**Background**

Survey crews map pipelines, quarries and farmland from sites that have no runway. They need a battery-electric aircraft that takes off and lands vertically and cruises on a fixed wing. It carries a downward-looking camera or another sensor. Two people bring it in a van and rig it on cut grass. Sixty aircraft a year are planned.

**Goals**

- Carry any payload from nothing to 5 kg without ballast.
- Stay in the air for 4 hours at cruise, at 20 m/s or more.
- Weigh 23 kg ready to fly, without payload.
- Be rigged by two people in 15 minutes with hand tools.
- Let the crew disable all propulsion with a removable key while the control electronics stay alive.

**Constraints**

- Wing span 3.95 m. No dismantled part may be longer than 2.1 m.
- Electrical system 45.6 V nominal, as in the rest of the fleet.
- The usual camera measures up to 120 x 85 x 70 mm and must ride inside. It has four M4 screws on a 50 mm square and takes 12 V.
- Manoeuvres to 3 g with full payload.
- Landing at twice the weight, with the first touch on one side.
- Blades that lift the aircraft stay at least 150 mm above level ground.
- Protection to IP54.
- The maker machines, cuts and bends metal, forms, moulds and prints plastics, routs sheet, and assembles electronics. Suppliers provide castings, forgings, extrusions, coatings, stock composite sections, motors and batteries. Nobody in this supply chain laminates composite shells.

The designer's answer:

**Lifting 31 kg, then flying it**

The mass goal gives 28 kg at take-off. My estimate for a structure without laminated shells is about 26 kg empty, so I size for 31 kg, or 304 N.

The first choice is how to change from hover to cruise. Tilting the front rotors would save the separate cruise drive, about 0.7 kg. It would also put a pivot and an actuator in the path of 125 N of thrust at the end of each boom. I take four fixed lift rotors and a pusher, so nothing tilts.

Each rotor carries 76 N in hover. A 610 mm disc needs 780 W ideally, or about 1,050 W at the shaft with an assumed figure of merit of 0.75. At 85 % drive efficiency, four take 4.9 kW, or 108 A at 45.6 V. A 500 mm rotor would need 610/500 times as much, 132 A.

At about 4,800 rpm the shaft torque is 2.1 N m. The direct-drive motor is rated at 2 and peaks at 4, so hover at full payload sits slightly over the continuous rating, and at 2.2 on the rear rotors, which carry 79 N each. It lasts minutes, but the windings need a temperature test. Full thrust of 125 N per rotor gives 1.6 times the weight. Two ball bearings with a 12 mm bore carry each shaft.

The rotors hang under two booms, 521 mm from the centreline, so their wake leaves downward without striking the boom. The lowest part of a blade is about 190 mm above the ground.

In cruise the wing has 1.04 m² without its winglets. With a lift-to-drag ratio of 16, drag is 19 N, or 460 W at 24 m/s. The 483 mm pusher then needs about 1.05 N m at 6,000 rpm, against 1.5 rated. It runs directly on its motor, whose cup-shaped firewall screws to an aluminium ring glued into the tail cone.

Four packs of 22.8 V and 25 Ah, two in series and two in parallel, hold 2,280 Wh and weigh 9.8 kg. With two more, at 36 kg, the stall speed rises to 20 m/s (lift coefficient 1.4). At 1.3 times that, 26 m/s, six packs last only 3.5 hours even when flown flat. I stay with four.

**A wing that parts at the fuselage**

A one-piece wing breaks the transport limit, so each panel slides on two carbon tubes and is drawn home by two flush latches. The panel is 1.84 m long.

For 3 g I load a panel with 200 N at 400 mm and 240 N at 1,213 mm from the centreline. At the root, 142 mm out, that gives 308 N m. The main joiner is 30 mm outside and 26 inside, with a section modulus of 1,155 mm³, so it sees 267 MPa. It reaches 599 mm out, past the boom, so rotor thrust enters it there, through a rib and a sleeve. Outboard, a 24 mm carbon spar continues, with a 20 mm one glued into its end.

The skins are 1 mm vacuum-formed polycarbonate, at 1.2 kg/m². Printed nylon at a 1.4 mm wall would weigh 1.4 kg/m² and come in many short lengths. Sixty sets a year justify forming moulds. Phenolic ribs, webs and stringers are routed from sheet, and most of them slot together before gluing. Out to the fourth rib, the stringers cut the middle of the skin into panels about 50 mm wide. I estimate that these stay smooth to 2.5 g; beyond that they wrinkle and leave the load to the spars.

Each boom is a 25 x 2.5 mm aluminium tube inside formed skins. Front thrust acts 511 mm from the nearer lug, so 64 N m on 906 mm³ gives 71 MPa. The 7075 lugs are glued round the tube, and 3 mm dowels pass only through its neutral axis. Two M6 screws through each wing clamp metal to metal.

The irregular pieces, such as stubs, winglets, collars and fairings, are sintered nylon: many shapes, few of each, no tools.

**Packs, payload and balance**

The fuselage is two 1.5 mm polycarbonate halves over phenolic frames. The packs sit ahead of the wing, between a ramped stop and foam cushions, held by two straps and a belt. The payload hangs in the wing box, 732 mm behind the nose, close to the centre of mass. That centre lies 15 mm behind the middle of the rotors when empty, and 5 kg moves it 7 mm further.

The camera is screwed to a damped plate on the bench. Plate, buffers and rails then go up through the belly on four screws. There is room for 135 x 97 x 78 mm under the cover.

**Five small axes**

Ailerons, ruddervators and rudder use one type of servo, rated at 1 N m and 2 at peak, with equal 16 mm arms and horns. An aileron of 758 x 62 mm at 25 m/s, with a hinge coefficient of 0.5, needs 0.56 N m. A ruddervator needs 0.12 and the rudder 0.03. All turn on 2 mm stainless wires.

The tailplane's halves are joined by a bent 5.9 mm spring rod. With 30 N on each half at 194 mm, it sees about 290 MPa.

**Legs, wires and assembly**

Both front legs are one 7075 strip, 6 mm thick; the ventral fin is the third foot. The front share of a 2 g landing on one leg is 460 N. At 138 mm from the edge of its seat that is 63 N m. The screw holes just inside leave 27 mm of the strip's 38 mm width, so bending gives up to 390 MPa, or 415 with the leg's twist, against about 500 at yield.

Power leads run from the board in the nose beside the packs and through grommets. Blind-mate plugs close as the wings, booms and tail go on. Boom leads lie between tube and skin, with a loop in each pod so that a drive can be lowered and unplugged. The key carries the coil current of a relay that feeds all five drives. The avionics are fed ahead of that relay.

The shop first completes wings, booms, tail cone and tailplane, with their drives and surfaces. Then it glues the frames into one fuselage half and closes it. In the field the wings slide on and the booms are screwed up under them. The tail cone is latched on, the tailplane takes two screws, the packs go in before the hatches shut, and the propellers go on last.

**What it delivers**

- Span 3.95 m: met. Longest part 1.84 m of 2.1: met.
- Payload from 0 to 5 kg without ballast: met in hover by calculation, with 79 N of 125 on each rear rotor; the total offset of 22 mm is to be confirmed by weighing. For cruise, the margin of stability must still be worked out.
- Camera space (120 x 85 x 70 mm in 135 x 97 x 78) and screws (four M4 on a 50 mm square), 12 V supply, 45.6 V system: met.
- Mass of 23 kg: missed, by about 3 kg. That is the price of formed and printed skins.
- Four hours: missed. At full payload and 24 m/s, cruise takes about 730 W, payload and avionics 50 W, so 2,280 Wh last 2.9 hours until flat. With 100 Wh for just over a minute of hover at take-off, and a fifth kept for landing, plan 2.2. Without payload, drag falls to 16 N and the speed to 22 m/s. Cruise then takes 560 W, which gives 3.7 and 2.8. This is still to be flown. Will the buyer accept this and 26 kg? Fewer packs save mass but cost hours. Both misses stay open until the answer comes.
- 20 m/s or more: to be tested. Stall at full payload is about 18.5 m/s, so 21 m/s would leave a thin margin, and a gust could drop it on someone. I set the autopilot to at least 1.3 times stall: 24 m/s with any payload, 22 with none.
- Lift blades 150 mm clear: met, at 190 mm. The pusher's tip clears the ground by only 18 mm when it points down, and a struck blade throws splinters. So its motor has an angle sensor, and its controller holds it level below 10 m; this stop is still to be tested. With the key pulled nothing holds it, so the crew turns it level by hand on rough grass.
- Key cuts propulsion only: met in the wiring; the relay is still to be tested. Full thrust on all four rotors draws about 227 A, so its 200 A rating must rise or the current be limited.
- 3 g: to be tested. The main joiner sees 267 MPa by calculation, but the skins wrinkle past about 2.5 g and the glued joints are unproven. The tube's strength and the shear in the glue have to be worked out before a panel is loaded.
- 2 g landing: to be drop tested. The strip's net section stays below yield by calculation; its mount and glue are unproven. Before the drop I must calculate the stress peak at the screw holes and the pull on the inserts, only 8 mm inside the seat's edge.
- IP54: missed, and to be tested once closed. The belly cover has no seal, because the payload bay drains there. The other bays don't drain: frames and leg mount dam them, and the belly is lowest 480 mm behind the nose, ahead of the cover. Ways through these dams, one-way drains and a gasket have to be worked out together. The gasket also needs a new ledge, as the present one is only 6 mm wide fore and aft, and more than four side screws to press it. The tail cone's open vents cool the cruise controller and stay. The cone drains through two holes behind its collar. Two more, for the rudder's lead, would fill the hollow ventral fin, so sealant closes them round it. All controllers, motors, servos and the plugs in pods, cone and joints are bought to IP54.
- Rigging in 15 minutes: to be tested. The five propellers alone take 20 screws, of 30 in all; if that is too slow, they need quick-release hubs.

**Still open to rain**

The model that follows does not yet have the belly's gasket and drains. They hold up its release.

design.py (build123d, millimetres) builds the pieces and their assembly, and ends with product, the parts list, where each made piece names the folder of its shop programs. Part 1 of 5:

FILE: design.py
"""Electric lift-plus-cruise survey aircraft: four hanging rotors, a pusher and a 3.95 m wing.

x runs aft from the nose, y toward the right wing tip, z up from the floor.
Handed pieces are drawn for the right side and mirrored for the left.
"""

import math
from bisect import bisect
from functools import cache

from build123d import *


# ---------------------------------------------------------------- sizes

SPAN, LENGTH = 3950, 1830
BOND = 0.12  # glue line under a formed skin
RIM_GLUE = 0.18  # glue line between two half shells
SLIP = 0.1  # glue line or sliding play in a printed seat
SEAM = 0.8  # open gap round a hatch
PLATE = 2
PRINT_WALL = 1.4

# Fuselage: x, half width, top, bottom, fullness of the section
HULL_ROWS = [
    (0, 5, 263, 253, 2.0), (40, 38, 294, 224, 2.1), (100, 78, 326, 201, 2.2), (200, 118, 366, 182, 2.25),
    (330, 135, 397, 171, 2.3), (480, 131, 408, 167, 2.35), (640, 115, 403, 171, 2.35), (800, 94, 386, 179, 2.3),
    (950, 75, 366, 189, 2.25), (1100, 59, 345, 202, 2.15), (1250, 47, 326, 214, 2.05), (1450, 38, 305, 225, 2.0),
    (1600, 33, 294, 228, 2.0), (1680, 31, 291, 229, 2.0), (1720, 30.5, 290.5, 229.5, 2.0),
]
HULL_WALL, CONE_WALL = 1.5, 1.2
DRAFT = 1.5
NOSE_X, JOINT_X, CONE_END_X = 12, 1195, 1718
PITOT_Z, PITOT_D, PITOT_REACH = 258, 7, 96
THRUST_Z = 260

# Wing, in its own frame: the origin lies in the middle plane, abreast of the root's leading edge, z = 0 the parting of the skins
WING = Pos(570, 0, 303) * Rot(0, 3, 0)
ROOT_Y, TIP_Y = 142, 1806
ROOT_CHORD, TIP_CHORD, TIP_SWEEP = 367, 196, 125
WING_THICKNESS, WING_CAMBER = 0.125, 0.04
WING_WALL = 1.0
EDGE_LAND = 3  # glued land along a trailing edge
# Winglet: y, z, cant, leading edge, chord, thickness ratio
WINGLET_ROWS = [
    (TIP_Y, 0, 0, TIP_SWEEP, TIP_CHORD, WING_THICKNESS), (1831, 0, 0, 127, 193, 0.123), (1855, 1, 6, 130, 189, 0.118),
    (1878, 7, 22, 135, 183, 0.108), (1899, 19, 41, 143, 174, 0.096), (1915, 38, 59, 155, 162, 0.084),
    (1926, 62, 70, 172, 148, 0.076), (1936, 94, 73, 197, 132, 0.07), (1946, 128, 73, 224, 115, 0.068),
    (1956, 162, 73, 251, 97, 0.066), (1965, 191, 73, 276, 80, 0.062), (1970, 206, 73, 293, 67, 0.056),
    (SPAN / 2 - 2, 217, 73, 326, 37, 0.04),
]
FILLET, FILLET_RUN = 11, 8  # height and run of the blend from wing stub to fuselage
# Joiners and spar are bought carbon tubes: x and z in the wing, outside, bore
MAIN_X, MAIN_Z, MAIN_D, MAIN_BORE, MAIN_SLEEVE_D, MAIN_REACH, MAIN_SLEEVE_END = 130, 11.5, 30, 26, 33, 600, 700
REAR_X, REAR_Z, REAR_D, REAR_BORE, REAR_SLEEVE_D = 222, 10, 14, 11, 16
STUB_FACE = ROOT_Y - 2 * SLIP
SPAR_SWEEP, SPAR_DROP, SPAR_START, SPAR_LENGTH = 2.3, 0.2, 610, 1215  # both tubes together
INNER_SPAR_D, INNER_SPAR_L, SPAR_D, SPAR_BORE, OUTER_SPAR_L = 24, 683, 20, 17, 610  # the outer tube is glued into the inner
RIB_Y = (330, 690, 1037, 1293, 1547, TIP_Y - PLATE)
# Stringers stand between the skins and cut them into panels about 50 wide, which stay smooth to 2.5 g: y and x of both ends
STRINGER_T, STRINGER_X = 1, (104, 153, 206)
INNER_STRINGERS = [((ROOT_Y + 3.2, x), (510 - SLIP, x)) for x in STRINGER_X]
OUTER_STRINGERS = [((532 + SLIP, x), (RIB_Y[3] + 10, end)) for x, end in zip(STRINGER_X, (126, 174, 218))]
WEB_AHEAD = 12  # the rear web stands this far ahead of the aileron's axis
PLUG_X, AILERON_WAY_Z = 174, 22  # root and boom plugs, and the way of the aileron's lead over the latter
WING_LATCH_X = (70, 261)
BOOM_SCREW_X = (89, 258)
HARDPOINT_D, HARDPOINT_BORE, HARDPOINT_L = 12, 6.6, (27, 20)
COLLAR_D, COLLAR_T, COLLAR_UNDER = 17, 4, 5  # each hardpoint's collar lies this far under its top

# Tailplane: the origin lies under the apex of the V
TAIL = Pos(1456, 0, 320)
TAIL_TIP_Y, TAIL_DIHEDRAL, TAIL_BLEND = 432, 11, 70
TAIL_ROOT_CHORD, TAIL_TIP_CHORD, TAIL_SWEEP = 236, 126, 150
TAIL_THICKNESS, TAIL_WALL = 0.088, 0.9
TAIL_SCREW_X, TAIL_PLUG_X, TAIL_SEAT_Z = (42, 151), 100, 16
TAIL_SPAR_D, TAIL_SPAR_BORE, TAIL_SPAR_SHARE, TAIL_SPAR_LENGTH = 8, 6, 0.25, 415
TAIL_JOINER_D, TAIL_JOINER_R, TAIL_JOINER_IN = 5.9, 70, 60  # a bent rod joins the spars and reaches this far into each
TAIL_RIBS, TAIL_RIB_T, TAIL_TIP_W = (60, 170), 2, 20  # the ribs are placed along the hinge
FIN_SCREW_X, FIN_SCREW_Z = (1622, 1666), 403
# Tip fin, ventral fin and pylon: z, leading edge, trailing edge, thickness
TIP_FIN_ROWS = [(358, 1654, 1728, 4), (404, 1599, 1736, 7), (535, 1708, 1752, 3)]
VENTRAL_ROWS = [
    (2, 1668, 1718, 10), (12, 1646, 1720, 11), (28, 1626, 1716, 12), (65, 1590, 1704, 13.5), (125, 1546, 1686, 16),
    (175, 1505, 1672, 20), (205, 1472, 1668, 23), (222, 1446, 1672, 31), (238, 1416, 1684, 48),
]
PYLON_ROWS = [(280, 1385, 1700, 60), (300, 1400, 1690, 52), (316, 1413, 1682, 48), (330, 1426, 1676, 46)]
CONE_FRAME_X, CONE_HOLE_X, CONE_HOLE_Y = (1480, 1625), 1556, 7
CONE_DRAIN_X, CONE_DRAIN_D = 1257, 6  # close behind the collar; a notch in the foot of each frame lets water run there
VENT_X, VENT_PITCH, VENT_Z, VENT_SLOT, VENT_LEAN = 1571, 13, 261, (26, 6), 15
FIREWALL_D, FIREWALL_H, FIREWALL_WEB, FIREWALL_SCREW = 58, 16, 3, 9
RING_D, RING_BORE, RING_L = (57.8, 58.4), 53, 24  # the ring that is glued into the cone's end follows its taper

# Control surfaces: axis to trailing edge, nose radius, travel each way
AILERON_CHORD, AILERON_R, AILERON_TRAVEL = 62, 8.4, 20
AILERON_DROOP = AILERON_TRAVEL
AILERON_LENGTH, AILERON_Y, AILERON_Z = 758, 1421, 5.8
ELEVATOR_CHORD, ELEVATOR_ARM_Y, ELEVATOR_ENDS = 42, 140, (-62, 280)
RUDDER_CHORD, RUDDER_RAKE, RUDDER_AT, RUDDER_ENDS = 31, 17, (1643, 0, 172), (-152, 26)
TAIL_VANE_R, TAIL_TRAVEL = 4.3, 25
KNUCKLE_L, KNUCKLE_BORE, HINGE_LUG_W = 6, 2.4, 3
WIRE_D = 2
LINK, ARM = 60, 16  # each linkage is a parallelogram: servo to hinge, and the length of arm and horn
HORN_T, PIN_D, PUSHROD_L = 2.6, 2, 40  # arm and horn; M2 pins and rod, which screws 2 mm in or out of each clevis
CLEVIS_L, CLEVIS_H, CLEVIS_W, CLEVIS_SLOT = 16, 5, 5.6, (7, 3)
SERVO_X, SERVO_Y, SERVO_T = (-22, 8), (-38, -3), 10  # thin wing servo 30 x 35 x 10, about its output
SERVO_SCREWS = ((-26, -20), (12, -20))
BAY_X, BAY_Y, COVER_Z = (-31, 17), (-46, 4), -8.5

# Booms: one bent tube, sloping down from its knee to both pods
BOOM_Y, BOOM_SLOPE = 521, 3
KNEE_X, KNEE_Z, KNEE_R = 590, 273, 150
MOTOR_X, POD_RISE = (146, 1200), 3
BOOM_D, BOOM_TUBE_WALL, BOOM_WALL = 25, 2.5, 1.0
BOOM_BORE = BOOM_D - 2 * BOOM_TUBE_WALL
WAIST = BOOM_D / 2 + BOND + BOOM_WALL  # where the skins lie on the tube
TUBE_SHORT = 68  # the tube ends this far from a motor's axis
# Pod: distance outward from the motor's axis, half width, height above and below the parting
POD_ROWS = [(-150, 18.5, WAIST, WAIST), (-115, 19, 14.5, 14.5), (-88, 24, 16.5, 16), (-56, 38, 21, 20), (-25, 49, 24, 23),
            (3, 52, 25, 24), (32, 49, 24, 23), (62, 39, 20.5, 19.5), (85, 26, 15, 14), (97, 14, 9.5, 8.5), (102, 4, 3.5, 3.5)]
# Middle of the boom, where it swells up to the wing: x, half width, height above and below the parting
BOOM_ROWS = [(400, 18.5, WAIST, WAIST), (500, 18.5, 14.5, 14), (552, 19.5, 19, 14.5), (584, 20, 23, 15), (604, 20.5, 19, 16),
             (626, 21.3, 16.5, 17), (660, 22, 17, 17.5), (830, 22, 23, 17.5), (900, 20.5, 24.5, 15.5), (938, 19.5, 23.5, 14.5),
             (990, 18.5, 15, 14)]
SADDLE_X, SADDLE_W, SADDLE_WALL, SADDLE_FOOT = (74, 273), 22, 2, 11
LUG_D, LUG_L, LUG_W, LUG_H, LUG_FILLET = 31, 16, 14, 33, 4.5  # ring, length, and its post: width, and height over the tube's axis
DOWEL_D, LUG_DOWEL_L, POD_DOWEL_L = 3, 30, 24  # the tube is drilled only for these, on its neutral axis
POD_SPIGOT_D, POD_SPIGOT_BORE, POD_SPIGOT_L = 19.8, 14, 30
EAR_X, EAR_Y, MOTOR_PLATE_T = 55, 14, 4

# Drives
LIFT_D, LIFT_H, LIFT_DROP = 87, 27, 7  # the motor's base lies LIFT_DROP under the pod's parting
LIFT_BOLTS, PROP_BOLTS, CRUISE_BOLTS = 40, 23, 30  # bolt circles: 4 x M4, 4 x M3, 4 x M4
LIFT_PROP_D, LIFT_PROP_PITCH, LIFT_PROP_TURN, LIFT_HUB_H = 610, 200, 86, 8
CLAMP_D, CLAMP_T = 32, 2
CRUISE_D, CRUISE_H = 60, 60
CRUISE_PROP_D, CRUISE_PROP_PITCH, CRUISE_PROP_TURN, CRUISE_HUB_H = 483, 300, 90, 12  # drawn level, as its controller holds it near the ground
SPINNER_D, SPINNER_H = 16, LENGTH - CONE_END_X - CRUISE_H - CRUISE_HUB_H
ESC, ESC_EAR = (64, 34, 14), 37
LEAD_PLUG, LEAD_PLUG_Y = (21, 9, 18), 22.5  # each half of the plug in a lift controller's lead
# Blade: share of the radius, chord as a share of the diameter, thickness
BLADE_ROWS = [(0.05, 0.034, 5), (0.14, 0.046, 5.5), (0.26, 0.084, 5.5), (0.38, 0.092, 5), (0.55, 0.082, 4), (0.72, 0.066, 3),
              (0.88, 0.048, 2.2), (0.97, 0.033, 1.6), (1, 0.017, 1.2)]

# Hatches: z = 0 is the plane of the rim, and the edges are given along it
FRONT_HATCH, FRONT_HATCH_X, FRONT_HATCH_LEAN = Pos(156, 0, 296) * Rot(0, -8, 0), (-95, 324), 28
REAR_HATCH, REAR_HATCH_X = Pos(830, 0, 344) * Rot(0, 9, 0), (0, 292)
CROWN_SCREW_X, BRIDGE_SCREW, REAR_SCREW_X = 219, (483, 398), 1112
SILL_Z, SILL_W, GASKET_T, HATCH_WASHER = -1.4, 11, 3, 0.8
LEDGE_W, LEDGE_DEPTH, TAPE_W, TAPE_SEAT = 8, 5.5, 6, 3.7  # under each cross seam, from the seam and from the outside
LEDGE_RIB = (3.5, 15, 7)  # its distance from the seam, depth and width
BELLY_X, BELLY_Z, BELLY_SCREW_X, BELLY_SCREW_Z = (656, 808), 218, (700, 764), 210  # the payload bay's cover
BELLY_FLANGE = 22
BAY_CLEAR, GLASS, GLASS_Z, APERTURE = (140, 132), (62, 2), 183, 58  # the clear way into that bay, and the camera's window

# Inside the fuselage
NOSE_FRAME_X, LEG_FRAME_X, SPAR_FRAME_X, REAR_FRAME_X, DECK_FRAME_X = 116, 446, 650, 812, 1000
NOSE_DECK_X, NOSE_DECK_Z, SIDE_SCREW_X, SIDE_SCREW_Z = (124, 254), 251, (166, 243), 261
TRAY_X, TRAY_Z, TRAY_T = 336, 224, 3
DECK_Z, DECK_END_X, SIDE_PLATE_Y = 238, 1150, 60
PACK, STRAP_X, STRAP_W, STOP_SCREW = (205, 90, 65), (388, 492), 20, (14, 28)
CUSHION, CUSHION_SET = (10, 30, 115), 7  # foam behind the packs, and what packs of nominal length leave of it
BELT_Z, BELT_W, WEBBING = 322, 25, 1.2
STOP_WALL, STOP_PEG_D, STOP_PEG_X = 2.5, 4, (9, 64)
TAB_W, TRAY_TAB_Y, BAY_TAB_Y, DECK_TAB_Y, FRAME_TAB_W, FRAME_TAB_Y = 20, 30, 64, 28, 12, 44  # the plates lock into each other before they are glued
SIDE_PLATE_Z, SIDE_PLATE_H, EYE_AT, EYE_BORE = 309, 58, (250, 108, 281), 20
GROMMET_HOLE, LEG_WAYS, SPAR_WAYS, REAR_WAYS = 20, ((110, 298), (110, 268)), ((92, 290), (92, 260)), ((70, 266),)
PACK_END_X = 570  # the packs bring the centre of mass to 15 mm behind the middle of the four rotors; a full payload adds 7
PAYLOAD_X, BUFFER_GRID, BUFFER_D, BUFFER_H, RISER_H = 732, (80, 114), 15, 15, 12
PAYLOAD_T, PAYLOAD_BOLTS, RAIL_T, RAIL_SCREW_PITCH, BOSS_PILOT = 4, 50, 3, 116, 9
PAYLOAD_SOCKET_Z, PAYLOAD_SOCKET_D, AERIAL_AT, AERIAL_H, AERIAL_FOOT = 282, 12, ((850, -42), (924, 44)), 82, (12, 10)
POWER_BOARD, POWER_BOARD_X, RAIL_BOARD, RAIL_BOARD_X = (124, 150), 190, (90, 92), 985
POWER_PORTS = {"right lower pack": (44, 54), "right upper pack": (44, 18), "left lower pack": (44, -54), "left upper pack": (44, -18),
               "right wing": (-34, 50), "left wing": (-34, -50), "tail": (-50, -22), "avionics": (-8, 66), "meter": (9, 68), "arming": (9, -68)}
QS8_PITCH, XT60_PITCH = 17, 7.2
RAIL_PORTS = {"feed": (-27, 40), "switch": (-14, 40), "right wing": (4, 40), "left wing": (4, -40), "payload": (-20, -40), "autopilot": (-39, 0), "tail": (40, 0),
              "meter": (-39, 28)}
BOARD_T, BOARD_LIFT, BOARD_EDGE = 1.6, 9, 5
AUTOPILOT, AUTOPILOT_X, PAD_T = (94, 44, 28), 888, 5
RADIO, RADIO_X, RECEIVER, RECEIVER_AT, AIRSPEED, AIRSPEED_AT = (55, 34, 14), 1072, (42, 22, 10), (850, 40), (26, 18, 10), (196, -87)

# Fittings
LATCH, KEEPER_L, TAIL_LATCH_Z = (54, 30, 8), 18, 278
LATCH_FLOOR, LATCH_SCREWS = 1.5, ((-12, -7), (-12, 7), (9, 0), (48, 0))
PLUG, PLUG_GAP, SIDE_SOCKET_H = (34, 12, 12), 0.8, 15  # a socket stands back by the gap, so that no joint seats on its plug
SLEEVE_D, SLEEVE_BORE, TAIL_SLEEVE_L = 8, 5.3, 22  # the M5 screws of legs and tail clamp on their inserts through sleeves
SPIGOT_D, SPIGOT_L, SPIGOT_Z = 48, 45, 271
JOINT_DOWEL, JOINT_DOWEL_PITCH = (6, 24), 84
ANTENNA_X, ANTENNA_Z, ANTENNA_D, ANTENNA_H = 1160, 346, 54, 14
ARMING_AT, ARMING_HOLE, BUTTON_AT, BUTTON_D = (1102, 290), (34, 12), (1072, 262), 12
SWITCH_AT, SWITCH_HOLE = (1100, 262), (72, 14)

# Legs: one bow, flat under the belly, then rolled down and outward
LEG_X, LEG_Z, LEG_T, LEG_W, LEG_R, LEG_ANGLE, LEG_FLAT, LEG_SHANK = 424, 164, 6, (38, 24), 48, 64, 81, 142
LEG_SWEEP, LEG_SCREW_PITCH, LEG_SCREW_Y, LEG_INSERT_Z = 50, 20, 46, 179  # screws and inserts
FOOT_D, FOOT_T = 8, 2

# ---------------------------------------------------------------- curves and surfaces

X, Y, Z = Vector(1, 0, 0), Vector(0, 1, 0), Vector(0, 0, 1)


def tan(degrees):
    return math.tan(math.radians(degrees))


def steps(a, b, count):
    return [a + (b - a) * k / (count - 1) for k in range(count)]


def smooth(rows, gentle=False):
    """A cubic spline through rows (x, a, b, ...), as a function of x. A gentle one never overshoots its rows."""
    xs = [row[0] for row in rows]
    gaps = [b - a for a, b in zip(xs, xs[1:])]
    columns = []
    for values in list(zip(*rows))[1:]:
        rates = [(b - a) / h for a, b, h in zip(values, values[1:], gaps)]
        slopes = [rates[0], *(2 * p * q / (p + q) if p * q > 0 else 0 for p, q in zip(rates, rates[1:])), rates[-1]]
        for _ in range(0 if gentle else 30):
            slopes[0], slopes[-1] = (3 * rates[0] - slopes[1]) / 2, (3 * rates[-1] - slopes[-2]) / 2
            for k in range(1, len(gaps)):
                a, b = gaps[k - 1], gaps[k]
                slopes[k] = (b * (3 * rates[k - 1] - slopes[k - 1]) + a * (3 * rates[k] - slopes[k + 1])) / (2 * (a + b))
        columns.append((values, slopes))

    def at(x):
        k = min(max(bisect(xs, x) - 1, 0), len(gaps) - 1)
        h, t = gaps[k], (x - xs[k]) / gaps[k]
        return [(1 - t) ** 2 * ((1 + 2 * t) * v[k] + t * h * m[k]) + t * t * ((3 - 2 * t) * v[k + 1] + (t - 1) * h * m[k + 1])
                for v, m in columns]

    return at


def spline(points):
    return Edge.make_spline(points, parameters=list(range(len(points))))


def loop(*runs):
    """A closed wire through runs of points: each run is a spline (or a line, or one corner), and lines join them."""
    edges = []
    for run, after in zip(runs, [*runs[1:], runs[0]]):
        if len(run) > 1:
            edges.append(spline(run) if len(run) > 2 else Edge.make_line(*run))
        if (run[-1] - after[0]).length > 1e-6:
            edges.append(Edge.make_line(run[-1], after[0]))
    return Wire(edges)


def flipped(points):
    """The same run on the left side, in the other direction."""
    return [Vector(p.X, -p.Y, p.Z) for p in reversed(points)]


def offset_point(surface, s, t, distance, across):
    """The point t of the section s, moved square to the surface by distance while it stays in the plane across."""
    point = surface(s, t)
    if not distance:
        return point
    normal = (surface(s + 0.05, t) - surface(s - 0.05, t)).cross(surface(s, t + 1e-4) - surface(s, t - 1e-4)).normalized()
    flat = normal - across * normal.dot(across)
    return point + flat * (distance / flat.dot(flat))


def oval(t, half, height, fullness):
    """Half a full oval with draft at its rim: t from 0 to 1 gives (along the parting, off the parting)."""
    c, s = math.cos(math.pi * t), math.sin(math.pi * t)
    r = (abs(c) ** fullness + abs(s) ** fullness) ** (-1 / fullness)
    return half * c * r - tan(DRAFT) * height * s * r * c, height * s * r


def half_thickness(u):
    """The four-digit aerofoil of unit thickness at u squared of its chord; u below 0 is the lower side."""
    x = u * u
    return 5 * (0.2969 * u + math.copysign(1, u) * (-0.126 * x - 0.3516 * x ** 2 + 0.2843 * x ** 3 - 0.1036 * x ** 4))


def camber(x):
    return 4 * WING_CAMBER * x * (1 - x) * (1.35 - 0.7 * x)


# Fuselage

HULL = smooth([(math.sqrt(x + 15), *rest) for x, *rest in HULL_ROWS])


def hull(x, t):
    """The right half of the fuselage: t runs from the crown to the keel."""
    width, top, bottom, fullness = HULL(math.sqrt(x + 15))
    z, y = oval(t, (top - bottom) / 2, width, fullness)
    return Vector(x, y, (top + bottom) / 2 + z)


def hull_point(x, t, inset=0):
    point = offset_point(hull, x, t, inset, X)
    return Vector(x, 0, point.Z) if t in (0, 1) else point


def hull_run(x, inset=0, t0=0, t1=1):
    return [hull_point(x, t, -inset) for t in steps(t0, t1, 15)]


def hull_t(x, z, inset=0):
    """Where the section at x passes the height z."""
    low, high = 0, 1
    for _ in range(16):
        middle = (low + high) / 2
        low, high = (middle, high) if hull_point(x, middle, -inset).Z > z else (low, middle)
    return middle


def hull_y(x, z, inset=0):
    return hull_point(x, hull_t(x, z, inset), -inset).Y


def hull_seat(x, t):
    """A frame on the outside of the fuselage: z points out, x aft."""
    along, round_it = hull(x + 1, t) - hull(x - 1, t), hull(x, t + 0.002) - hull(x, t - 0.002)
    if t in (0, 1):
        along, round_it = Vector(along.X, 0, along.Z), Y * round_it.Y
    return Plane(hull(x, t), along, along.cross(round_it)).location


def stations(x0, x1):
    """Sections along the fuselage, closer together toward the nose."""
    a, b = math.sqrt(x0 + 15), math.sqrt(x1 + 15)
    return [u * u - 15 for u in steps(a, b, max(4, round(b - a) + 1))]


def hull_wire(x, inset=0):
    run = hull_run(x, inset)
    return loop(run, flipped(run))


@cache
def hull_body(x0, x1, inset=0):
    return Solid.make_loft([hull_wire(x, inset) for x in stations(x0, x1)])


# Wing and tailplane: the surfaces are the insides of the skins, and u runs from -1 (lower trailing edge) to 1

def wing_plan(y):
    """Leading edge and chord."""
    share = (y - ROOT_Y) / (TIP_Y - ROOT_Y)
    return TIP_SWEEP * share, ROOT_CHORD + (TIP_CHORD - ROOT_CHORD) * share


def wing(y, u):
    edge, chord = wing_plan(y)
    return Vector(edge + chord * u * u, y, chord * (camber(u * u) + WING_THICKNESS * half_thickness(u)))


def tail_plan(y):
    """Leading edge, chord and rise; the V is rounded in the middle."""
    q = abs(y) / TAIL_BLEND
    out = abs(y) if q >= 1 else TAIL_BLEND * (3 + 6 * q * q - q ** 4) / 8
    share = out / TAIL_TIP_Y
    return TAIL_SWEEP * share, TAIL_ROOT_CHORD + (TAIL_TIP_CHORD - TAIL_ROOT_CHORD) * share, out * tan(TAIL_DIHEDRAL)


def tail(y, u):
    edge, chord, rise = tail_plan(y)
    return Vector(edge + chord * u * u, y, rise + chord * TAIL_THICKNESS * half_thickness(u))


def foil_run(surface, y, u0, u1, outset=0):
    """Points of one side of an aerofoil, from u0 to u1, standing outset off the inside of the skin."""
    points = [offset_point(surface, y, u, -outset, Y) for u in steps(u0, u1, 13)]
    if u0 == 0:
        points[0] = Vector(points[0].X, y, surface(y, 0).Z)
    return points


def foil_wire(surface, y, outset, x_end=None):
    """The whole section, cut square at x_end."""
    nose, end = surface(y, 0).X, surface(y, 1).X
    u = 1 if x_end is None else math.sqrt((x_end - nose) / (end - nose))
    upper, lower = (foil_run(surface, y, 0, side * u, outset) for side in (1, -1))
    for run in (upper, lower):
        run[-1] = Vector(end + EDGE_LAND if x_end is None else x_end, y, run[-1].Z)
    return loop(upper, lower[::-1])


def skin_wire(surface, y, side, wall):
    """The section of an upper (1) or lower (-1) skin, with its glued land at the trailing edge and its trimmed flange at the nose."""
    inner, outer = foil_run(surface, y, 0, side), foil_run(surface, y, 0, side, wall)
    land = inner[-1] + X * EDGE_LAND
    return loop([outer[0] + Z * side * wall, *outer[1:]], [land + Z * side * wall, land], inner[::-1], outer[:1])


def tail_loft(section, reach):
    """From -reach to reach: the rounded middle and the two straight halves."""
    middle = Solid.make_loft([section(y) for y in steps(-TAIL_BLEND, TAIL_BLEND, 9)])
    return middle.fuse(*(Solid.make_loft([section(side * TAIL_BLEND), section(side * reach)], ruled=True) for side in (-1, 1)))


def winglet_wire(row, outset, reach=1):
    y, z, cant, edge, chord, thickness = row
    bow = 0.3 + 0.7 * thickness / WING_THICKNESS * math.cos(math.radians(cant))

    def section(s, u):
        return Vector(edge + chord * u * u, s, chord * (bow * camber(u * u) + thickness * half_thickness(u)))

    return Pos(0, y, z) * Rot(cant, 0, 0) * foil_wire(section, 0, outset, None if reach == 1 else edge + reach * chord)


def stub_body():
    """The wing's root section, carried inboard and swelling into a blend where it meets the fuselage."""
    wires = []
    for y in steps(STUB_FACE, 52, 13):
        runs = []
        for side in (1, -1):
            run = []
            for u, base in zip(steps(0, 1, 13), foil_run(wing, ROOT_Y, 0, side, WING_WALL)):
                place = (WING * Pos(base)).position
                beside = hull_y(place.X, place.Z)
                swell = [2.4 * FILLET / (1 + 1.4 * math.exp((at - beside) / FILLET_RUN)) for at in (y, ROOT_Y)]
                normal = (base - wing(ROOT_Y, side * u)).normalized()
                grown = (normal * (1 - u ** 8) + X * u ** 8) * (swell[0] - swell[1]) + X * EDGE_LAND * (u == 1)
                run.append(Vector(base.X + grown.X, y, base.Z + grown.Z))
            runs.append(run)
        wires.append(loop(runs[0], runs[1][::-1]))
    return Solid.make_loft(wires)


def fin_run(z, front, back, thickness, edge=1.2):
    """The right side of a level section of a fin."""
    return [Vector(front + (back - front) * u * u, (thickness - 0.3 * edge) * half_thickness(u) + edge / 2 * u * u, z) for u in steps(0, 1, 11)]


def fin_wire(*row):
    return loop(fin_run(*row), flipped(fin_run(*row)))


# Boom, about its own middle plane

def tube_z(x):
    """Height of the boom tube's axis."""
    return KNEE_Z - math.hypot(x - KNEE_X, 8) * tan(BOOM_SLOPE)


POD_Z = tuple(KNEE_Z - abs(x - KNEE_X) * tan(BOOM_SLOPE) + POD_RISE for x in MOTOR_X)
BOOM = smooth(
    [(MOTOR_X[0] - s, w, up, down, max(POD_Z[0], tube_z(MOTOR_X[0] - s))) for s, w, up, down in reversed(POD_ROWS)]
    + [(*row, tube_z(row[0])) for row in BOOM_ROWS]
    + [(MOTOR_X[1] + s, w, up, down, max(POD_Z[1], tube_z(MOTOR_X[1] + s))) for s, w, up, down in POD_ROWS], gentle=True)
BOOM_ENDS = (MOTOR_X[0] - POD_ROWS[-1][0], MOTOR_X[1] + POD_ROWS[-1][0])


def boom(side):
    def surface(x, t):
        width, up, down, parting = BOOM(x)
        y, z = oval(t, width, up if side > 0 else down, 2.2)
        return Vector(x, -side * y, parting + side * z)

    return surface


def boom_stations(inset):
    front, rear = BOOM_ENDS[0] + inset, BOOM_ENDS[1] - inset
    ends = [0, 0.3, 1, 2.5, 6, 13, 24, 40, 60, 80, 100, 120, 140, 160, 180, 200, 225, 255]
    middle = [340, 385, 430, 470, 505, 535, 560, 580, 596, 612, 630, 655, 690, 735, 785, 830, 870, 905, 935, 962, 990, 1020]
    return [front + e for e in ends] + middle + [rear - e for e in reversed(ends)]


@cache
def boom_half(side, inset=0):
    """The upper (1) or lower (-1) half of the boom as a solid; with inset, the room in it, which reaches past the parting."""
    wires = []
    for x in boom_stations(inset):
        run = [offset_point(boom(side), x, t, -inset, X) for t in steps(0, 1, 11)]
        for k in (0, -1):
            run[k] = Vector(x, run[k].Y, BOOM(x)[3] - side * inset / 2)
        wires.append(loop(run))
    return Solid.make_loft(wires)


def blade(diameter, pitch, hand):
    """One propeller blade along x; it drives the air toward +z when it turns right-handed about z (hand 1)."""
    wires = []
    for share, chord, thickness in BLADE_ROWS:
        radius, chord = share * diameter / 2, chord * diameter
        twist = min(math.degrees(math.atan(pitch / (2 * math.pi * radius))), 24) * min(1, share / 0.25) ** 2
        sides = [[Vector(radius, hand * chord * (0.4 - u * u), side * (thickness * half_thickness(u) + 0.25 * u * u))
                  for u in steps(0, 1, 6)] for side in (1, -1)]
        wires.append(Rot(-hand * twist, 0, 0) * loop(sides[0], sides[1][::-1]))
    return Solid.make_loft(wires)


# ---------------------------------------------------------------- frames and shared features

LOW, HIGH = (Align.CENTER, Align.CENTER, Align.MIN), (Align.CENTER, Align.CENTER, Align.MAX)
CUT, COMMON = Mode.SUBTRACT, Mode.INTERSECT
ALONG_X, ALONG_Y, UPSIDE_DOWN, HALF_TURN = Rot(0, 90, 0), Rot(-90, 0, 0), Rot(180, 0, 0), Rot(0, 0, 180)
INSIDE = HULL_WALL + BOND  # from the outside of the fuselage to what is glued into it


def left(place):
    """The matching frame on the left side; its y is the mirror image of the right one's, reversed."""
    plane = Plane(place)
    return Plane(*flipped([plane.z_dir, plane.x_dir, plane.origin])).location


def both(*places):
    return [*places, *map(left, places)]


def both_plates(place, thickness=PLATE):
    """The frames of a flat plate, which is the same piece on both sides."""
    return place, left(place) * UPSIDE_DOWN * Pos(0, 0, -thickness)


def at(place, x=0, y=0, z=0):
    return (place * Pos(x, y, z)).position


def way(place, x=0, y=0, z=0):
    return at(place, x, y, z) - place.position


def xz(point):
    return point.X, point.Z


def box(xs, ys, zs, place=Location()):
    (x0, x1), (y0, y1), (z0, z1) = sorted(xs), sorted(ys), sorted(zs)
    return place * Solid.make_box(x1 - x0, y1 - y0, z1 - z0, Plane((x0, y0, z0)))


def rod(d, zs, place=Location()):
    return place * Solid.make_cylinder(d / 2, abs(zs[1] - zs[0]), Plane((0, 0, min(zs))))


def pad(xs, ys, zs, radius, place=Location()):
    """A box with its upright edges rounded."""
    plain = box(xs, ys, zs)
    return place * plain.fillet(radius, plain.edges().filter_by(Axis.Z))


def about(size, middle=0):
    return middle - size / 2, middle + size / 2


def within(xs, margin):
    return xs[0] + margin, xs[1] - margin


def circle_of(diameter, count=4, start=45):
    return [Rot(0, 0, start + 360 * k / count) * Pos(diameter / 2, 0, 0) for k in range(count)]


def grid_of(length, width):
    return [Pos(x, y, 0) for x in about(length) for y in about(width)]


def mirrored(piece):
    with BuildPart() as part:
        mirror(piece, about=Plane.XZ)
    return part.part


def station(x):
    """The frame of a plate that stands across the fuselage: its x is the span, its y the height."""
    return Plane.YZ.offset(x).location


def rib_place(y):
    """The frame of a rib in the wing: its x is the chord, its y the height."""
    return Plane.XZ.offset(-y - PLATE).location


def stringer_place(ends):
    """The frame of a stringer in the wing: its x runs outboard from its inner end, its y is the height."""
    first, last = (Vector(x, y, 0) for y, x in ends)
    return Plane(first, last - first, (last - first).cross(Z)).location * Pos(0, 0, -STRINGER_T / 2)


def flat(wire, place):
    return Face(place.inverse() * wire)


def side_seat(x, z):
    return hull_seat(x, hull_t(x, z))


def wing_latch(x):
    edge, chord = wing_plan(ROOT_Y)
    u = math.sqrt((x - edge) / chord)
    span, chordwise = wing(ROOT_Y + 1, u) - wing(ROOT_Y, u), wing(ROOT_Y, u + 0.01) - wing(ROOT_Y, u - 0.01)
    normal = chordwise.cross(span).normalized()
    return Plane(wing(ROOT_Y, u) + normal * (WING_WALL - 0.1), normal.cross(X), normal).location


def hinge(point, along, aft):
    """The frame of a hinge: y is its axis, x points aft, and the linkage lies on the side of -z."""
    along = Vector(along).normalized()
    aft = (Vector(aft) - along * along.dot(Vector(aft))).normalized()
    return Plane(point, aft, aft.cross(along)).location


def aileron_axis(y):
    return Vector(sum(wing_plan(y)) + EDGE_LAND - AILERON_CHORD, y, AILERON_Z)


def elevator_axis(y):
    edge, chord, rise = tail_plan(y)
    return Vector(edge + chord + EDGE_LAND - ELEVATOR_CHORD, y, rise)


def tail_spar_axis(y):
    edge, chord, rise = tail_plan(y)
    return Vector(edge + chord * TAIL_SPAR_SHARE, y, rise)


# In the wing's frame
AILERON_HINGE = hinge(aileron_axis(AILERON_Y), aileron_axis(TIP_Y) - aileron_axis(ROOT_Y), X)
AILERON_LINKAGE = AILERON_HINGE * Rot(0, -2, 0)  # parallel to the lower skin
AILERON_NEUTRAL = AILERON_HINGE * Rot(0, math.degrees(math.asin(AILERON_Z / AILERON_CHORD)), 0)
WEB = AILERON_HINGE * Pos(-WEB_AHEAD - PLATE, 0, 0) * Plane.YZ.location
MAIN_TUBE, REAR_TUBE = Pos(MAIN_X, 0, MAIN_Z) * ALONG_Y, Pos(REAR_X, 0, REAR_Z) * ALONG_Y
SPAR_MIDDLE = (SPAR_START + MAIN_SLEEVE_END) / 2
SPAR = Pos(MAIN_X, SPAR_MIDDLE, MAIN_Z) * Rot(-SPAR_DROP, 0, -SPAR_SWEEP) * Pos(0, SPAR_START - SPAR_MIDDLE, 0) * ALONG_Y
COUPLER = Plane(at(MAIN_TUBE), way(SPAR, z=1) - Y * way(SPAR, z=1).Y, Y).location
WING_LATCHES = [wing_latch(x) for x in WING_LATCH_X]
ROOT_PLUG = Pos(PLUG_X, ROOT_Y, MAIN_Z) * Rot(90, 0, 0)  # z points from the plug into its socket
BOOM_PLUG = Pos(PLUG_X, BOOM_Y, -2)
TUBE_Z = at(WING.inverse(), KNEE_X, 0, KNEE_Z).Z
HARDPOINT_Z = TUBE_Z + LUG_H  # the hardpoints stand on the boom's lugs
BOOM_SCREWS = [Pos(x, BOOM_Y, 0) for x in BOOM_SCREW_X]
LUGS = [place * Pos(0, 0, TUBE_Z) * Rot(0, -90, 0) for place in BOOM_SCREWS]
# In the tailplane's frame
ELEVATOR_HINGE = hinge(elevator_axis(ELEVATOR_ARM_Y), elevator_axis(TAIL_TIP_Y) - elevator_axis(ELEVATOR_ARM_Y), X)
TAIL_SPAR = (Plane(tail_spar_axis(TAIL_TIP_Y - 4), z_dir=tail_spar_axis(TAIL_TIP_Y) - tail_spar_axis(TAIL_BLEND)).location
             * Pos(0, 0, -TAIL_SPAR_LENGTH))
TAIL_APEX = TAIL_SPAR * Pos(0, 0, -at(TAIL_SPAR).Y / way(TAIL_SPAR, z=1).Y)  # where the axes of both spars meet
TAIL_PLUG = Pos(TAIL_PLUG_X, 0, -4) * UPSIDE_DOWN
# In the aircraft's frame
RUDDER_HINGE = hinge(RUDDER_AT, (-tan(RUDDER_RAKE), 0, 1), X)
TAIL_LATCH = side_seat(JOINT_X, TAIL_LATCH_Z) * Pos(0, 0, -0.3)
JOINT_AXIS = Pos(JOINT_X, 0, SPIGOT_Z) * ALONG_X
JOINT_PLUG = Pos(JOINT_X - SPIGOT_L, 0, SPIGOT_Z) * Rot(0, -90, 0)
JOINT_DOWELS = [Pos(JOINT_X, 0, z) * ALONG_X for z in about(JOINT_DOWEL_PITCH, SPIGOT_Z)]
CRUISE = Pos(CONE_END_X, 0, THRUST_Z) * ALONG_X
FIREWALL_SCREWS = [CRUISE * Pos(0, 0, -FIREWALL_SCREW) * place * ALONG_X for place in circle_of(FIREWALL_D)]
ESC_SHELF = Pos(sum(CONE_FRAME_X) / 2 + PLATE / 2, 0, THRUST_Z - 14)
FRONT_HATCH_SCREWS = [hull_seat(CROWN_SCREW_X, 0), *both(side_seat(*BRIDGE_SCREW))]
REAR_HATCH_SCREW = hull_seat(REAR_SCREW_X, 0)
BELLY_SCREWS = both(*(side_seat(x, BELLY_SCREW_Z) for x in BELLY_SCREW_X))
SIDE_SCREWS = [side_seat(x, SIDE_SCREW_Z) for x in SIDE_SCREW_X]
LEG_SCREWS = [Pos(x, LEG_SCREW_Y, LEG_Z - LEG_T) * UPSIDE_DOWN for x in about(LEG_SCREW_PITCH, LEG_X)]
LEG_KNEE = Pos(LEG_X, LEG_FLAT, LEG_Z - LEG_T - LEG_R)  # centre of the leg's bend
LEG_END = LEG_KNEE * Rot(-LEG_ANGLE, 0, 0) * Pos(-LEG_SWEEP, LEG_SHANK, LEG_R + LEG_T / 2)
FOOT = Pos(LEG_END.position.X, LEG_END.position.Y + 3, FOOT_T)
SKID = Pos(1684, 0, FOOT_T)
PAYLOAD_BAY = Pos(PAYLOAD_X, 0, DECK_Z)
PAYLOAD_PLATE = PAYLOAD_BAY * Pos(0, 0, BUFFER_H + RISER_H)
BUFFERS = [PAYLOAD_BAY * place for place in grid_of(*BUFFER_GRID)]
RAIL_SCREWS = [PAYLOAD_BAY * place * UPSIDE_DOWN for place in grid_of(RAIL_SCREW_PITCH, BUFFER_GRID[1])]
PAYLOAD_SOCKET = Pos(REAR_FRAME_X, 0, PAYLOAD_SOCKET_Z) * Rot(0, -90, 0)
AERIALS = [Pos(x, y, DECK_Z + PLATE) for x, y in AERIAL_AT]
PACK_STOP = Pos(PACK_END_X - PACK[0], 0, TRAY_Z + TRAY_T)
REAR_STOPS = [Pos(PACK_END_X + CUSHION_SET, y, TRAY_Z + TRAY_T) for y in about(2 * SIDE_PLATE_Y)]
STOP_SCREWS = [Pos(-STOP_SCREW[0], y, 0) for y in about(2 * STOP_SCREW[1])]
POWER_CARRIER, RAIL_CARRIER = Pos(POWER_BOARD_X, 0, NOSE_DECK_Z + PLATE), Pos(RAIL_BOARD_X, 0, DECK_Z + PLATE)
# In the boom's frame: each pod's x points outward, away from the wing
PODS = [Pos(MOTOR_X[0], 0, POD_Z[0]) * HALF_TURN, Pos(MOTOR_X[1], 0, POD_Z[1])]
BOOM_UNDER_WING = Pos(0, -BOOM_Y, 0) * WING  # takes the wing's frame into the boom's
POD_TUBE = Pos(-TUBE_SHORT, 0, TUBE_SHORT * tan(BOOM_SLOPE) - POD_RISE) * Rot(0, BOOM_SLOPE - 90, 0)  # z points into the tube
POD_DOWEL = POD_TUBE * Pos(0, 0, POD_SPIGOT_L / 2) * ALONG_Y
EARS = grid_of(2 * EAR_X, 2 * EAR_Y)


def both_ways(ways):
    return [(side * y, z) for y, z in ways for side in (1, -1)]


def board_holes(size):
    """One in each corner, and on a wide board one between each pair."""
    xs, ys = (within(about(length), BOARD_EDGE) for length in size)
    return [Pos(x, y, 0) for x in xs for y in steps(*ys, 3 if size[1] > 120 else 2)]


def latch_room(place, play=0.2):
    return pad((-KEEPER_L - play, LATCH[0] + play), about(LATCH[1] + 2 * play), (-LATCH[2], 20), 3 + play, place)


def seen_along(direction, xs, ys, radius, place):
    """The opening for something sunk into a skin at place, cut square to the skin's parting."""
    outline = pad(xs, ys, (-0.6, 0), radius).faces().sort_by(Axis.Z)[0]
    return Solid.extrude(Pos(direction * -20) * place * outline, direction * 40)


def latch_opening(direction, place):
    return seen_along(direction, (-KEEPER_L - 0.6, LATCH[0] + 0.6), about(LATCH[1] + 1.4), 3.4, place)


def latch_boss(place):
    return box((-KEEPER_L - 2, LATCH[0] + 2), about(LATCH[1] + 4), (-LATCH[2] - 2, 6), place).fuse(
        *(rod(8, (-LATCH[2] - 10, 0), place * Pos(x, y, 0)) for x, y in LATCH_SCREWS))


def latch_cuts(place):
    return [latch_room(place), *(rod(2.3, (-LATCH[2] - 9, 0), place * Pos(x, y, 0)) for x, y in LATCH_SCREWS)]


def plug_room(place, zs, play=SLIP):
    return pad(about(PLUG[0] + 2 * play), about(PLUG[1] + 2 * play), zs, 3 + play, place)


def plug_way(place, zs):
    """The cable way behind a plug; its rim is the shoulder that the plug stops on."""
    return pad(about(PLUG[0] - 4), about(PLUG[1] - 3), zs, 3, place)


def socket_room(place, mouth, high=PLUG[2]):
    return plug_room(place, (-mouth, PLUG_GAP + high))


def socket_boss(place, foot, high=PLUG[2], wall=2):
    return plug_room(place, (foot, PLUG_GAP + high + wall), 2)


def insert_hole(d, length, place):
    """A seat for a heat-set insert under the face z = 0, with room for the screw's tip."""
    return [rod(d + 1, (-length, 1), place), rod(d + 0.4, (-length - 4, 0), place)]


def spacer(d, bore, length):
    with BuildPart() as part:
        Cylinder(d / 2, length, align=LOW)
        chamfer(part.edges().filter_by(GeomType.CIRCLE), 0.5)
        Hole(bore / 2)
    return part.part


def add_tabs(width, places, length=PLATE):
    """Adds tabs along x to the edge of the open sketch; a relief on each side lets the shoulder seat."""
    relief = min(3.2, width / 2)
    with Locations(*places):
        Rectangle(2 * length, width)
        with GridLocations(0, width + relief, 1, 2):
            Circle(relief / 2, mode=CUT)


def cut_slots(width, thickness, places, rotation=0):
    """Cuts the slots for such tabs from the open sketch."""
    with Locations(*places):
        SlotCenterToCenter(width - 0.6, thickness + 2 * SLIP, rotation, mode=CUT)


def servo_place(linkage):
    return linkage * Pos(-LINK, 0, 0)


def bay_block(linkage, hand=1):
    return box((BAY_X[0] - 3, BAY_X[1] + 3), (hand * (BAY_Y[0] - 3), hand * (BAY_Y[1] + 3)), (-20, 20), servo_place(linkage))


def bay_cuts(linkage, hand=1):
    """The servo's pocket, the ledges for its lugs, its arm's room and two pilot holes; the servo lies toward -y (hand 1) or +y."""
    place = servo_place(linkage)
    return [
        box((SERVO_X[0] - 0.2, SERVO_X[1] + 0.2), (hand * (SERVO_Y[0] - 6), hand * 3), (-20, SERVO_T / 2 + 0.2), place),
        pad(BAY_X, (hand * BAY_Y[0], hand * BAY_Y[1]), (-20, 1), 3, place),
        *(rod(1.7, (0, 6.2), place * Pos(x, hand * y, 0)) for x, y in SERVO_SCREWS),
    ]


def bay_opening(linkage):
    return seen_along(Z, within(BAY_X, -0.4), within(BAY_Y, -0.4), 3.4, servo_place(linkage) * Pos(0, 0, COVER_Z))


def vane_face(radius, chord, edge, inset=0):
    """The section of a control surface in the xz plane: a round nose about the hinge and two flat flanks."""
    lean = math.asin(radius / math.hypot(chord, edge / 2)) - math.atan(edge / 2 / chord)
    r = radius - inset
    tangent = Vector(r * math.sin(lean), 0, r * math.cos(lean))
    end = Vector(tangent.X + (tangent.Z - edge / 2) / math.tan(lean), 0, edge / 2)
    under = [Vector(p.X, 0, -p.Z) for p in (end, tangent)]
    return Face(Wire([Edge.make_three_point_arc(under[1], (-r, 0, 0), tangent), *Wire.make_polygon([tangent, end, *under], close=False).edges()]))


def vane(radius, chord, edge, ys, inset=0):
    return Solid.extrude(Pos(0, ys[0], 0) * vane_face(radius, chord, edge, inset), Y * (ys[1] - ys[0]))


def vane_room(place, radius, ys, ahead):
    """What a control surface takes from the fixed one: all that lies aft of it, and a cove round its nose."""
    ys = (ys[0] - 0.6, ys[1] + 0.6)
    return [box((-ahead, 90), ys, (-30, 30), place), rod(2 * radius + 1.4, ys, place * ALONG_Y)]


def horn(root):
    """A raked blade on the side of -z, whose root lies at that depth, with the pushrod's eye under the hinge."""
    corners = [(2.5, -root), (15, -root), (3, -ARM - 2), (-3.3, -ARM + 1)]
    web = Solid.extrude(Face(Wire.make_polygon([(x, -HORN_T / 2, z) for x, z in corners])), Y * HORN_T)
    eye = Pos(0, 0, -ARM) * ALONG_Y
    return web.fuse(rod(7.4, about(HORN_T), eye)).cut(rod(PIN_D + 0.2, (-2, 2), eye))


# ---------------------------------------------------------------- fuselage

def half_shell(x0, x1, wall):
    shell = Solid.make_loft([loop(hull_run(x), hull_run(x, wall)[::-1]) for x in stations(x0, x1)])
    return shell.split(Plane.XZ.offset(-RIM_GLUE / 2), Keep.BOTTOM)


def side_prism(corners, place=Location()):
    """A side view (x, z), carried right across the fuselage."""
    return place * Solid.extrude(Face(Wire.make_polygon([(x, -200, z) for x, z in corners])), Y * 400)


def front_opening(gap=0):
    (x0, x1), lean = FRONT_HATCH_X, tan(FRONT_HATCH_LEAN)
    return [(x0 + gap, 130), (x0 + gap, gap), (x1 - gap * 0.6, gap), (x1 - gap * 0.6 + (130 - gap) * lean, 130)]


def rear_opening(gap=0):
    x0, x1 = REAR_HATCH_X
    return [(x0 + gap, 80), (x0 + gap, gap), (x1 - gap, gap), (x1 - gap, 80)]


def belly_room(gap=0):
    return pad((BELLY_X[0] + gap, BELLY_X[1] - gap), (100, BELLY_Z - gap), (-200, 200), 12 - gap, Plane.XZ.location)


def window(at_xz, size, radius):
    """An opening cut straight through the right side."""
    return pad(about(size[0], at_xz[0]), about(size[1], at_xz[1]), (-200, -20), radius, Plane.XZ.location)


def panel_opening(at_xz, size):
    return seen_along(Y, about(size[0] + 1), about(size[1] + 1.6), 3.4, side_seat(*at_xz))


ROOT_WINDOW = (xz(at(WING * ROOT_PLUG)), (36, 20))


def hatch_openings():
    return [side_prism(front_opening(), FRONT_HATCH), side_prism(rear_opening(), REAR_HATCH), belly_room()]


def fuselage_windows(panel):
    return [rod(MAIN_SLEEVE_D + 1, (20, 200), WING * MAIN_TUBE), rod(REAR_SLEEVE_D + 1, (20, 200), WING * REAR_TUBE),
            window(*ROOT_WINDOW, 6), latch_opening(Y, TAIL_LATCH), panel_opening(*panel)]


# Drilled holes: diameter, and a frame on the skin whose z points out
FUSELAGE_HOLES = [*((3.4, place) for place in SIDE_SCREWS), *((SLEEVE_D + 0.6, place * Pos(0, 0, -15)) for place in LEG_SCREWS),
                  (6, Pos(ANTENNA_X, CONE_HOLE_Y, hull(ANTENNA_X, 0).Z))]
BUTTON_HOLE = (BUTTON_D + 0.3, side_seat(*BUTTON_AT))


def drilled(holes):
    return [rod(d, about(16), place) for d, place in holes]


def fuselage_half(panel, holes):
    with BuildPart() as part:
        add(half_shell(NOSE_X, JOINT_X - SLIP, HULL_WALL))
        add([*hatch_openings(), *fuselage_windows(panel), *drilled(holes)], mode=CUT)
    return part.part


def make_fuselage_shell_right():
    return fuselage_half((SWITCH_AT, SWITCH_HOLE), FUSELAGE_HOLES)


def make_fuselage_shell_left():
    return mirrored(fuselage_half((ARMING_AT, ARMING_HOLE), [*FUSELAGE_HOLES, BUTTON_HOLE]))


def hatch(place, opening, xs, screws):
    here = place.inverse()
    with BuildPart() as part:
        add(here * hull_body(*xs))
        add(side_prism(opening), mode=COMMON)
        add(here * hull_body(*xs, HULL_WALL), mode=CUT)
        add([rod(4.5, (-5, 5), here * screw) for screw in screws], mode=CUT)
    return part.part


FRONT_HATCH_HULL, REAR_HATCH_HULL = (30, 540), (800, 1160)


def make_front_hatch():
    return hatch(FRONT_HATCH, front_opening(SEAM), FRONT_HATCH_HULL, FRONT_HATCH_SCREWS)

def make_rear_hatch():
    return hatch(REAR_HATCH, rear_opening(SEAM), REAR_HATCH_HULL, [REAR_HATCH_SCREW])


# Sills, gaskets and the belly opening

def plan_face(place, xs, z, inset):
    """The fuselage's outline in the plane z of a frame, from one x of that frame to another."""
    run = [Vector(x, hull_y(*xz(at(place, x, 0, z)), inset), 0) for x in steps(*xs, 11)]
    return Face(loop(run, flipped(run)))


def rim(place, xs, z, inset, width, thickness, ends):
    """A flat strip round a hatch; it fits the fuselage at the height z over the hatch's plane. ends: the widths of its cross strips."""
    with BuildPart() as part:
        with BuildSketch():
            add(plan_face(place, xs, z, inset))
            add(plan_face(place, (xs[0] + ends[0], xs[1] - (ends[1] or -1)), z, inset + width), mode=CUT)
        extrude(amount=thickness)
    return part.part


def make_front_sill():
    return rim(FRONT_HATCH, FRONT_HATCH_X, SILL_Z, INSIDE, SILL_W, PLATE, (LEDGE_W + SILL_W, 0))


def make_front_gasket():
    return rim(FRONT_HATCH, (FRONT_HATCH_X[0] + LEDGE_W + SLIP, FRONT_HATCH_X[1] - LEDGE_W - 1), SILL_Z + GASKET_T, INSIDE + 1.5, 6, GASKET_T, (6, 0))


def make_front_hatch_frame():
    return rim(FRONT_HATCH, within(FRONT_HATCH_X, LEDGE_W + 1), SEAM + PLATE, INSIDE, SILL_W - 2, PLATE, (SILL_W - 2, 0))


def make_rear_sill():
    return rim(REAR_HATCH, REAR_HATCH_X, SILL_Z, INSIDE, SILL_W - 1, PLATE, (LEDGE_W + SILL_W, SILL_W))


def make_rear_gasket():
    return rim(REAR_HATCH, within(REAR_HATCH_X, LEDGE_W + SLIP), SILL_Z + GASKET_T, INSIDE + 1.5, 5, GASKET_T, (5, 0))


def make_rear_hatch_frame():
    return rim(REAR_HATCH, (REAR_HATCH_X[0] + LEDGE_W + 1, REAR_HATCH_X[1] - LEDGE_W - 3), SEAM + PLATE, INSIDE, SILL_W - 3, PLATE, (SILL_W - 3, 0))


# Cross seams: the hatch's frame, its edge, the side on which the hatch lies, the edge's lean, and the length of fuselage round it
NOSE_SEAM = (FRONT_HATCH, FRONT_HATCH_X[0], 1, 0, (30, 100))
BRIDGE_SEAM = (FRONT_HATCH, FRONT_HATCH_X[1], -1, FRONT_HATCH_LEAN, (450, 550))
SPINE_SEAM = (REAR_HATCH, REAR_HATCH_X[0], 1, 0, (800, 890))
COLLAR_SEAM = (REAR_HATCH, REAR_HATCH_X[1], -1, 0, (1090, JOINT_X))


def seam_slice(seam, reach, foot=SILL_Z + SLIP):
    """A slice across the fuselage over the sill; reach is counted from the seam toward the hatch."""
    place, edge, side, lean, _ = seam
    return side_prism([(edge + side * reach[k] + z * tan(lean), z) for k, z in ((0, foot), (1, foot), (1, 130), (0, 130))], place)


def seam_arch(seam, reach, depths):
    outer, inner = (hull_body(*seam[-1], depth) for depth in depths)
    return (outer & seam_slice(seam, reach)) - inner


def tape_groove(seam):
    return seam_slice(seam, (-0.5, LEDGE_W + 0.5), -5) - hull_body(*seam[-1], TAPE_SEAT)


def seam_tape(seam):
    return seam_arch(seam, (LEDGE_W - 0.5 - TAPE_W, LEDGE_W - 0.5), (TAPE_SEAT - GASKET_T, TAPE_SEAT))


def ledge(seam, rib_w=LEDGE_RIB[2]):
    """Glued under the fuselage's edge, with a rib below; it reaches under the hatch and carries a foam tape."""
    with BuildPart() as part:
        add(seam_arch(seam, (-LEDGE_RIB[0] - rib_w, LEDGE_W), (INSIDE, LEDGE_RIB[1])))
        add([seam_slice(seam, (-LEDGE_RIB[0], LEDGE_W + 1), -5) & hull_body(*seam[-1], LEDGE_DEPTH), tape_groove(seam)], mode=CUT)
    return part.part


def make_nose_ledge():
    return ledge(NOSE_SEAM)


def make_spine_ledge():
    return ledge(SPINE_SEAM)


def make_hatch_bridge():
    """The ledge of the front hatch's rear seam, with a boss for each of the two screws."""
    seats = [place * Pos(0, 0, -INSIDE - 0.1) for place in FRONT_HATCH_SCREWS[1:]]
    with BuildPart() as part:
        add(ledge(BRIDGE_SEAM, 12))
        add([solid for seat in seats for solid in (rod(11, (-11, -0.5), seat), box((0, 22), about(9), (-10, -2.6), seat))])
        add([cut for seat in seats for cut in insert_hole(4, 6, seat)], mode=CUT)
    return part.part


TONGUE_REACH, TONGUE_TILT = 3, 9  # the rear hatch is tilted this far to draw its tongue from under the ledge


def make_hatch_tongue():
    """Glued under the front of the rear hatch; it hooks under the spine ledge."""
    here, root = REAR_HATCH.inverse(), REAR_HATCH_X[0] + LEDGE_W + 3
    top = at(here, *hull(at(REAR_HATCH, REAR_HATCH_X[0], 0, 38).X, 0)).Z - LEDGE_DEPTH - 0.4
    tip, low = REAR_HATCH_X[0] - TONGUE_REACH, top - 7
    with BuildPart() as part:
        add(here * hull_body(*REAR_HATCH_HULL, INSIDE))
        add(box((root, root + 22), about(24), (low, 70)), mode=COMMON)
        with BuildSketch(Plane.XZ):
            Polygon((tip, top - 2.5), (root, low), (root + 1, low), (root + 1, top - 2.2), (tip + TONGUE_REACH, top), (tip, top), align=None)
        extrude(amount=8, both=True)
    return part.part


BELLY_HULL = (640, 830)


def make_belly_cover():
    """The camera looks down through a shallow well, on whose flat rim the glass is glued."""
    well = Pos(PAYLOAD_X, 0, GLASS_Z)
    with BuildPart() as part:
        add(hull_body(*BELLY_HULL))
        add(belly_room(0.5), mode=COMMON)
        add(hull_body(*BELLY_HULL, HULL_WALL) - rod(GLASS[0] + 4, (-20, GLASS[1]), well), mode=CUT)
        add([rod(APERTURE, (-20, 1), well), rod(GLASS[0] + 4 * SLIP, (0, 5), well), *(rod(3.4, (-5, 5), place) for place in BELLY_SCREWS)], mode=CUT)
    return part.part


def make_belly_rim():
    """A ledge round the payload opening, with a flange against each frame and a boss for each of the cover's screws. It has no seal: the payload bay drains here."""
    between = (SPAR_FRAME_X + PLATE + SLIP, REAR_FRAME_X - SLIP)
    with BuildPart() as part:
        add(hull_body(*BELLY_HULL, INSIDE))
        add(box(between, about(220), (100, BELLY_Z + 9)), mode=COMMON)
        add(hull_body(*BELLY_HULL, INSIDE + BELLY_FLANGE), mode=CUT)
        add(hull_body(*BELLY_HULL, INSIDE + 2) & box(within(between, 2), about(220), (100, 260)), mode=CUT)
        add(pad(about(BAY_CLEAR[0], PAYLOAD_X), about(BAY_CLEAR[1]), (100, 260), 12), mode=CUT)
        add([rod(8, (-INSIDE - 7.5, -INSIDE - 0.5), place) for place in BELLY_SCREWS])
        add([cut for place in BELLY_SCREWS for cut in insert_hole(3, 5, place * Pos(0, 0, -INSIDE - 0.2))], mode=CUT)
    return part.part


def make_nose_cap():
    with BuildPart() as part:
        add(Solid.make_loft([hull_wire(x) for x in (0, 2, 5, 8, NOSE_X - SLIP)]))
        add(Solid.make_loft([hull_wire(x, INSIDE) for x in (NOSE_X - 1, NOSE_X + 4, NOSE_X + 9, NOSE_X + 15)]))
        add(rod(PITOT_D + 2 * SLIP, (-1, 40), Pos(0, 0, PITOT_Z) * ALONG_X), mode=CUT)
    return part.part


# Frames, trays and decks

def section_face(x, inset=INSIDE):
    """The inside of the fuselage for a plate whose front face stands at x; the plate's narrower face decides."""
    narrow = min((x, x + PLATE), key=lambda s: hull(s, 0.5).Y)
    return flat(hull_wire(narrow, inset), station(narrow))


def sill_height(x):
    """The underside of the front sill at x."""
    under = at(FRONT_HATCH, 0, 0, SILL_Z - PLATE)
    return under.Z + (x - under.X) * way(FRONT_HATCH, 1).Z / way(FRONT_HATCH, 1).X


def make_nose_frame():
    with BuildPart() as part:
        with BuildSketch():
            add(section_face(NOSE_FRAME_X))
            with Locations((0, sill_height(NOSE_FRAME_X) - SLIP)):
                Rectangle(300, 200, align=LOW[1:], mode=CUT)
            with Locations((0, 248)):
                SlotOverall(120, 46, mode=CUT)
        extrude(amount=PLATE)
    return part.part


def make_leg_frame():
    """It carries the pack tray and takes the legs' load up to the sill."""
    with BuildPart() as part:
        with BuildSketch():
            add(section_face(LEG_FRAME_X))
            with Locations((0, sill_height(LEG_FRAME_X) - SLIP)):
                Rectangle(300, 200, align=LOW[1:], mode=CUT)
            with Locations((0, TRAY_Z)):
                RectangleRounded(2 * PACK[1] + 8, 200, 2, align=LOW[1:], mode=CUT)
            add_tabs(FRAME_TAB_W, [Pos(y, TRAY_Z) * Rot(0, 0, 90) for y in about(2 * FRAME_TAB_Y)], TRAY_T)
            with Locations((0, 200)):
                SlotOverall(110, 24, mode=CUT)
            with Locations(*both_ways(LEG_WAYS)):
                Circle(GROMMET_HOLE / 2, mode=CUT)
        extrude(amount=PLATE)
    return part.part


def cut_wing_box_slots():
    cut_slots(TAB_W, TRAY_T, both_ways([(SIDE_PLATE_Y, SIDE_PLATE_Z)]), 90)
    cut_slots(TAB_W, PLATE, both_ways([(BAY_TAB_Y, DECK_Z + PLATE / 2)]))


def make_spar_frame():
    """It carries the end of the pack tray and the front of the wing box."""
    with BuildPart() as part:
        with BuildSketch():
            add(section_face(SPAR_FRAME_X))
            with Locations(*((y, z) for y in (-28, 28) for z in (268, 318))):
                RectangleRounded(44, 38, 8, mode=CUT)
            with Locations((0, 368), (0, 202)):
                SlotOverall(96, 26, mode=CUT)
            with Locations(*both_ways(SPAR_WAYS)):
                Circle(GROMMET_HOLE / 2, mode=CUT)
            cut_slots(TAB_W, TRAY_T, both_ways([(TRAY_TAB_Y, TRAY_Z + TRAY_T / 2)]))
            cut_wing_box_slots()
        extrude(amount=PLATE)
    return part.part
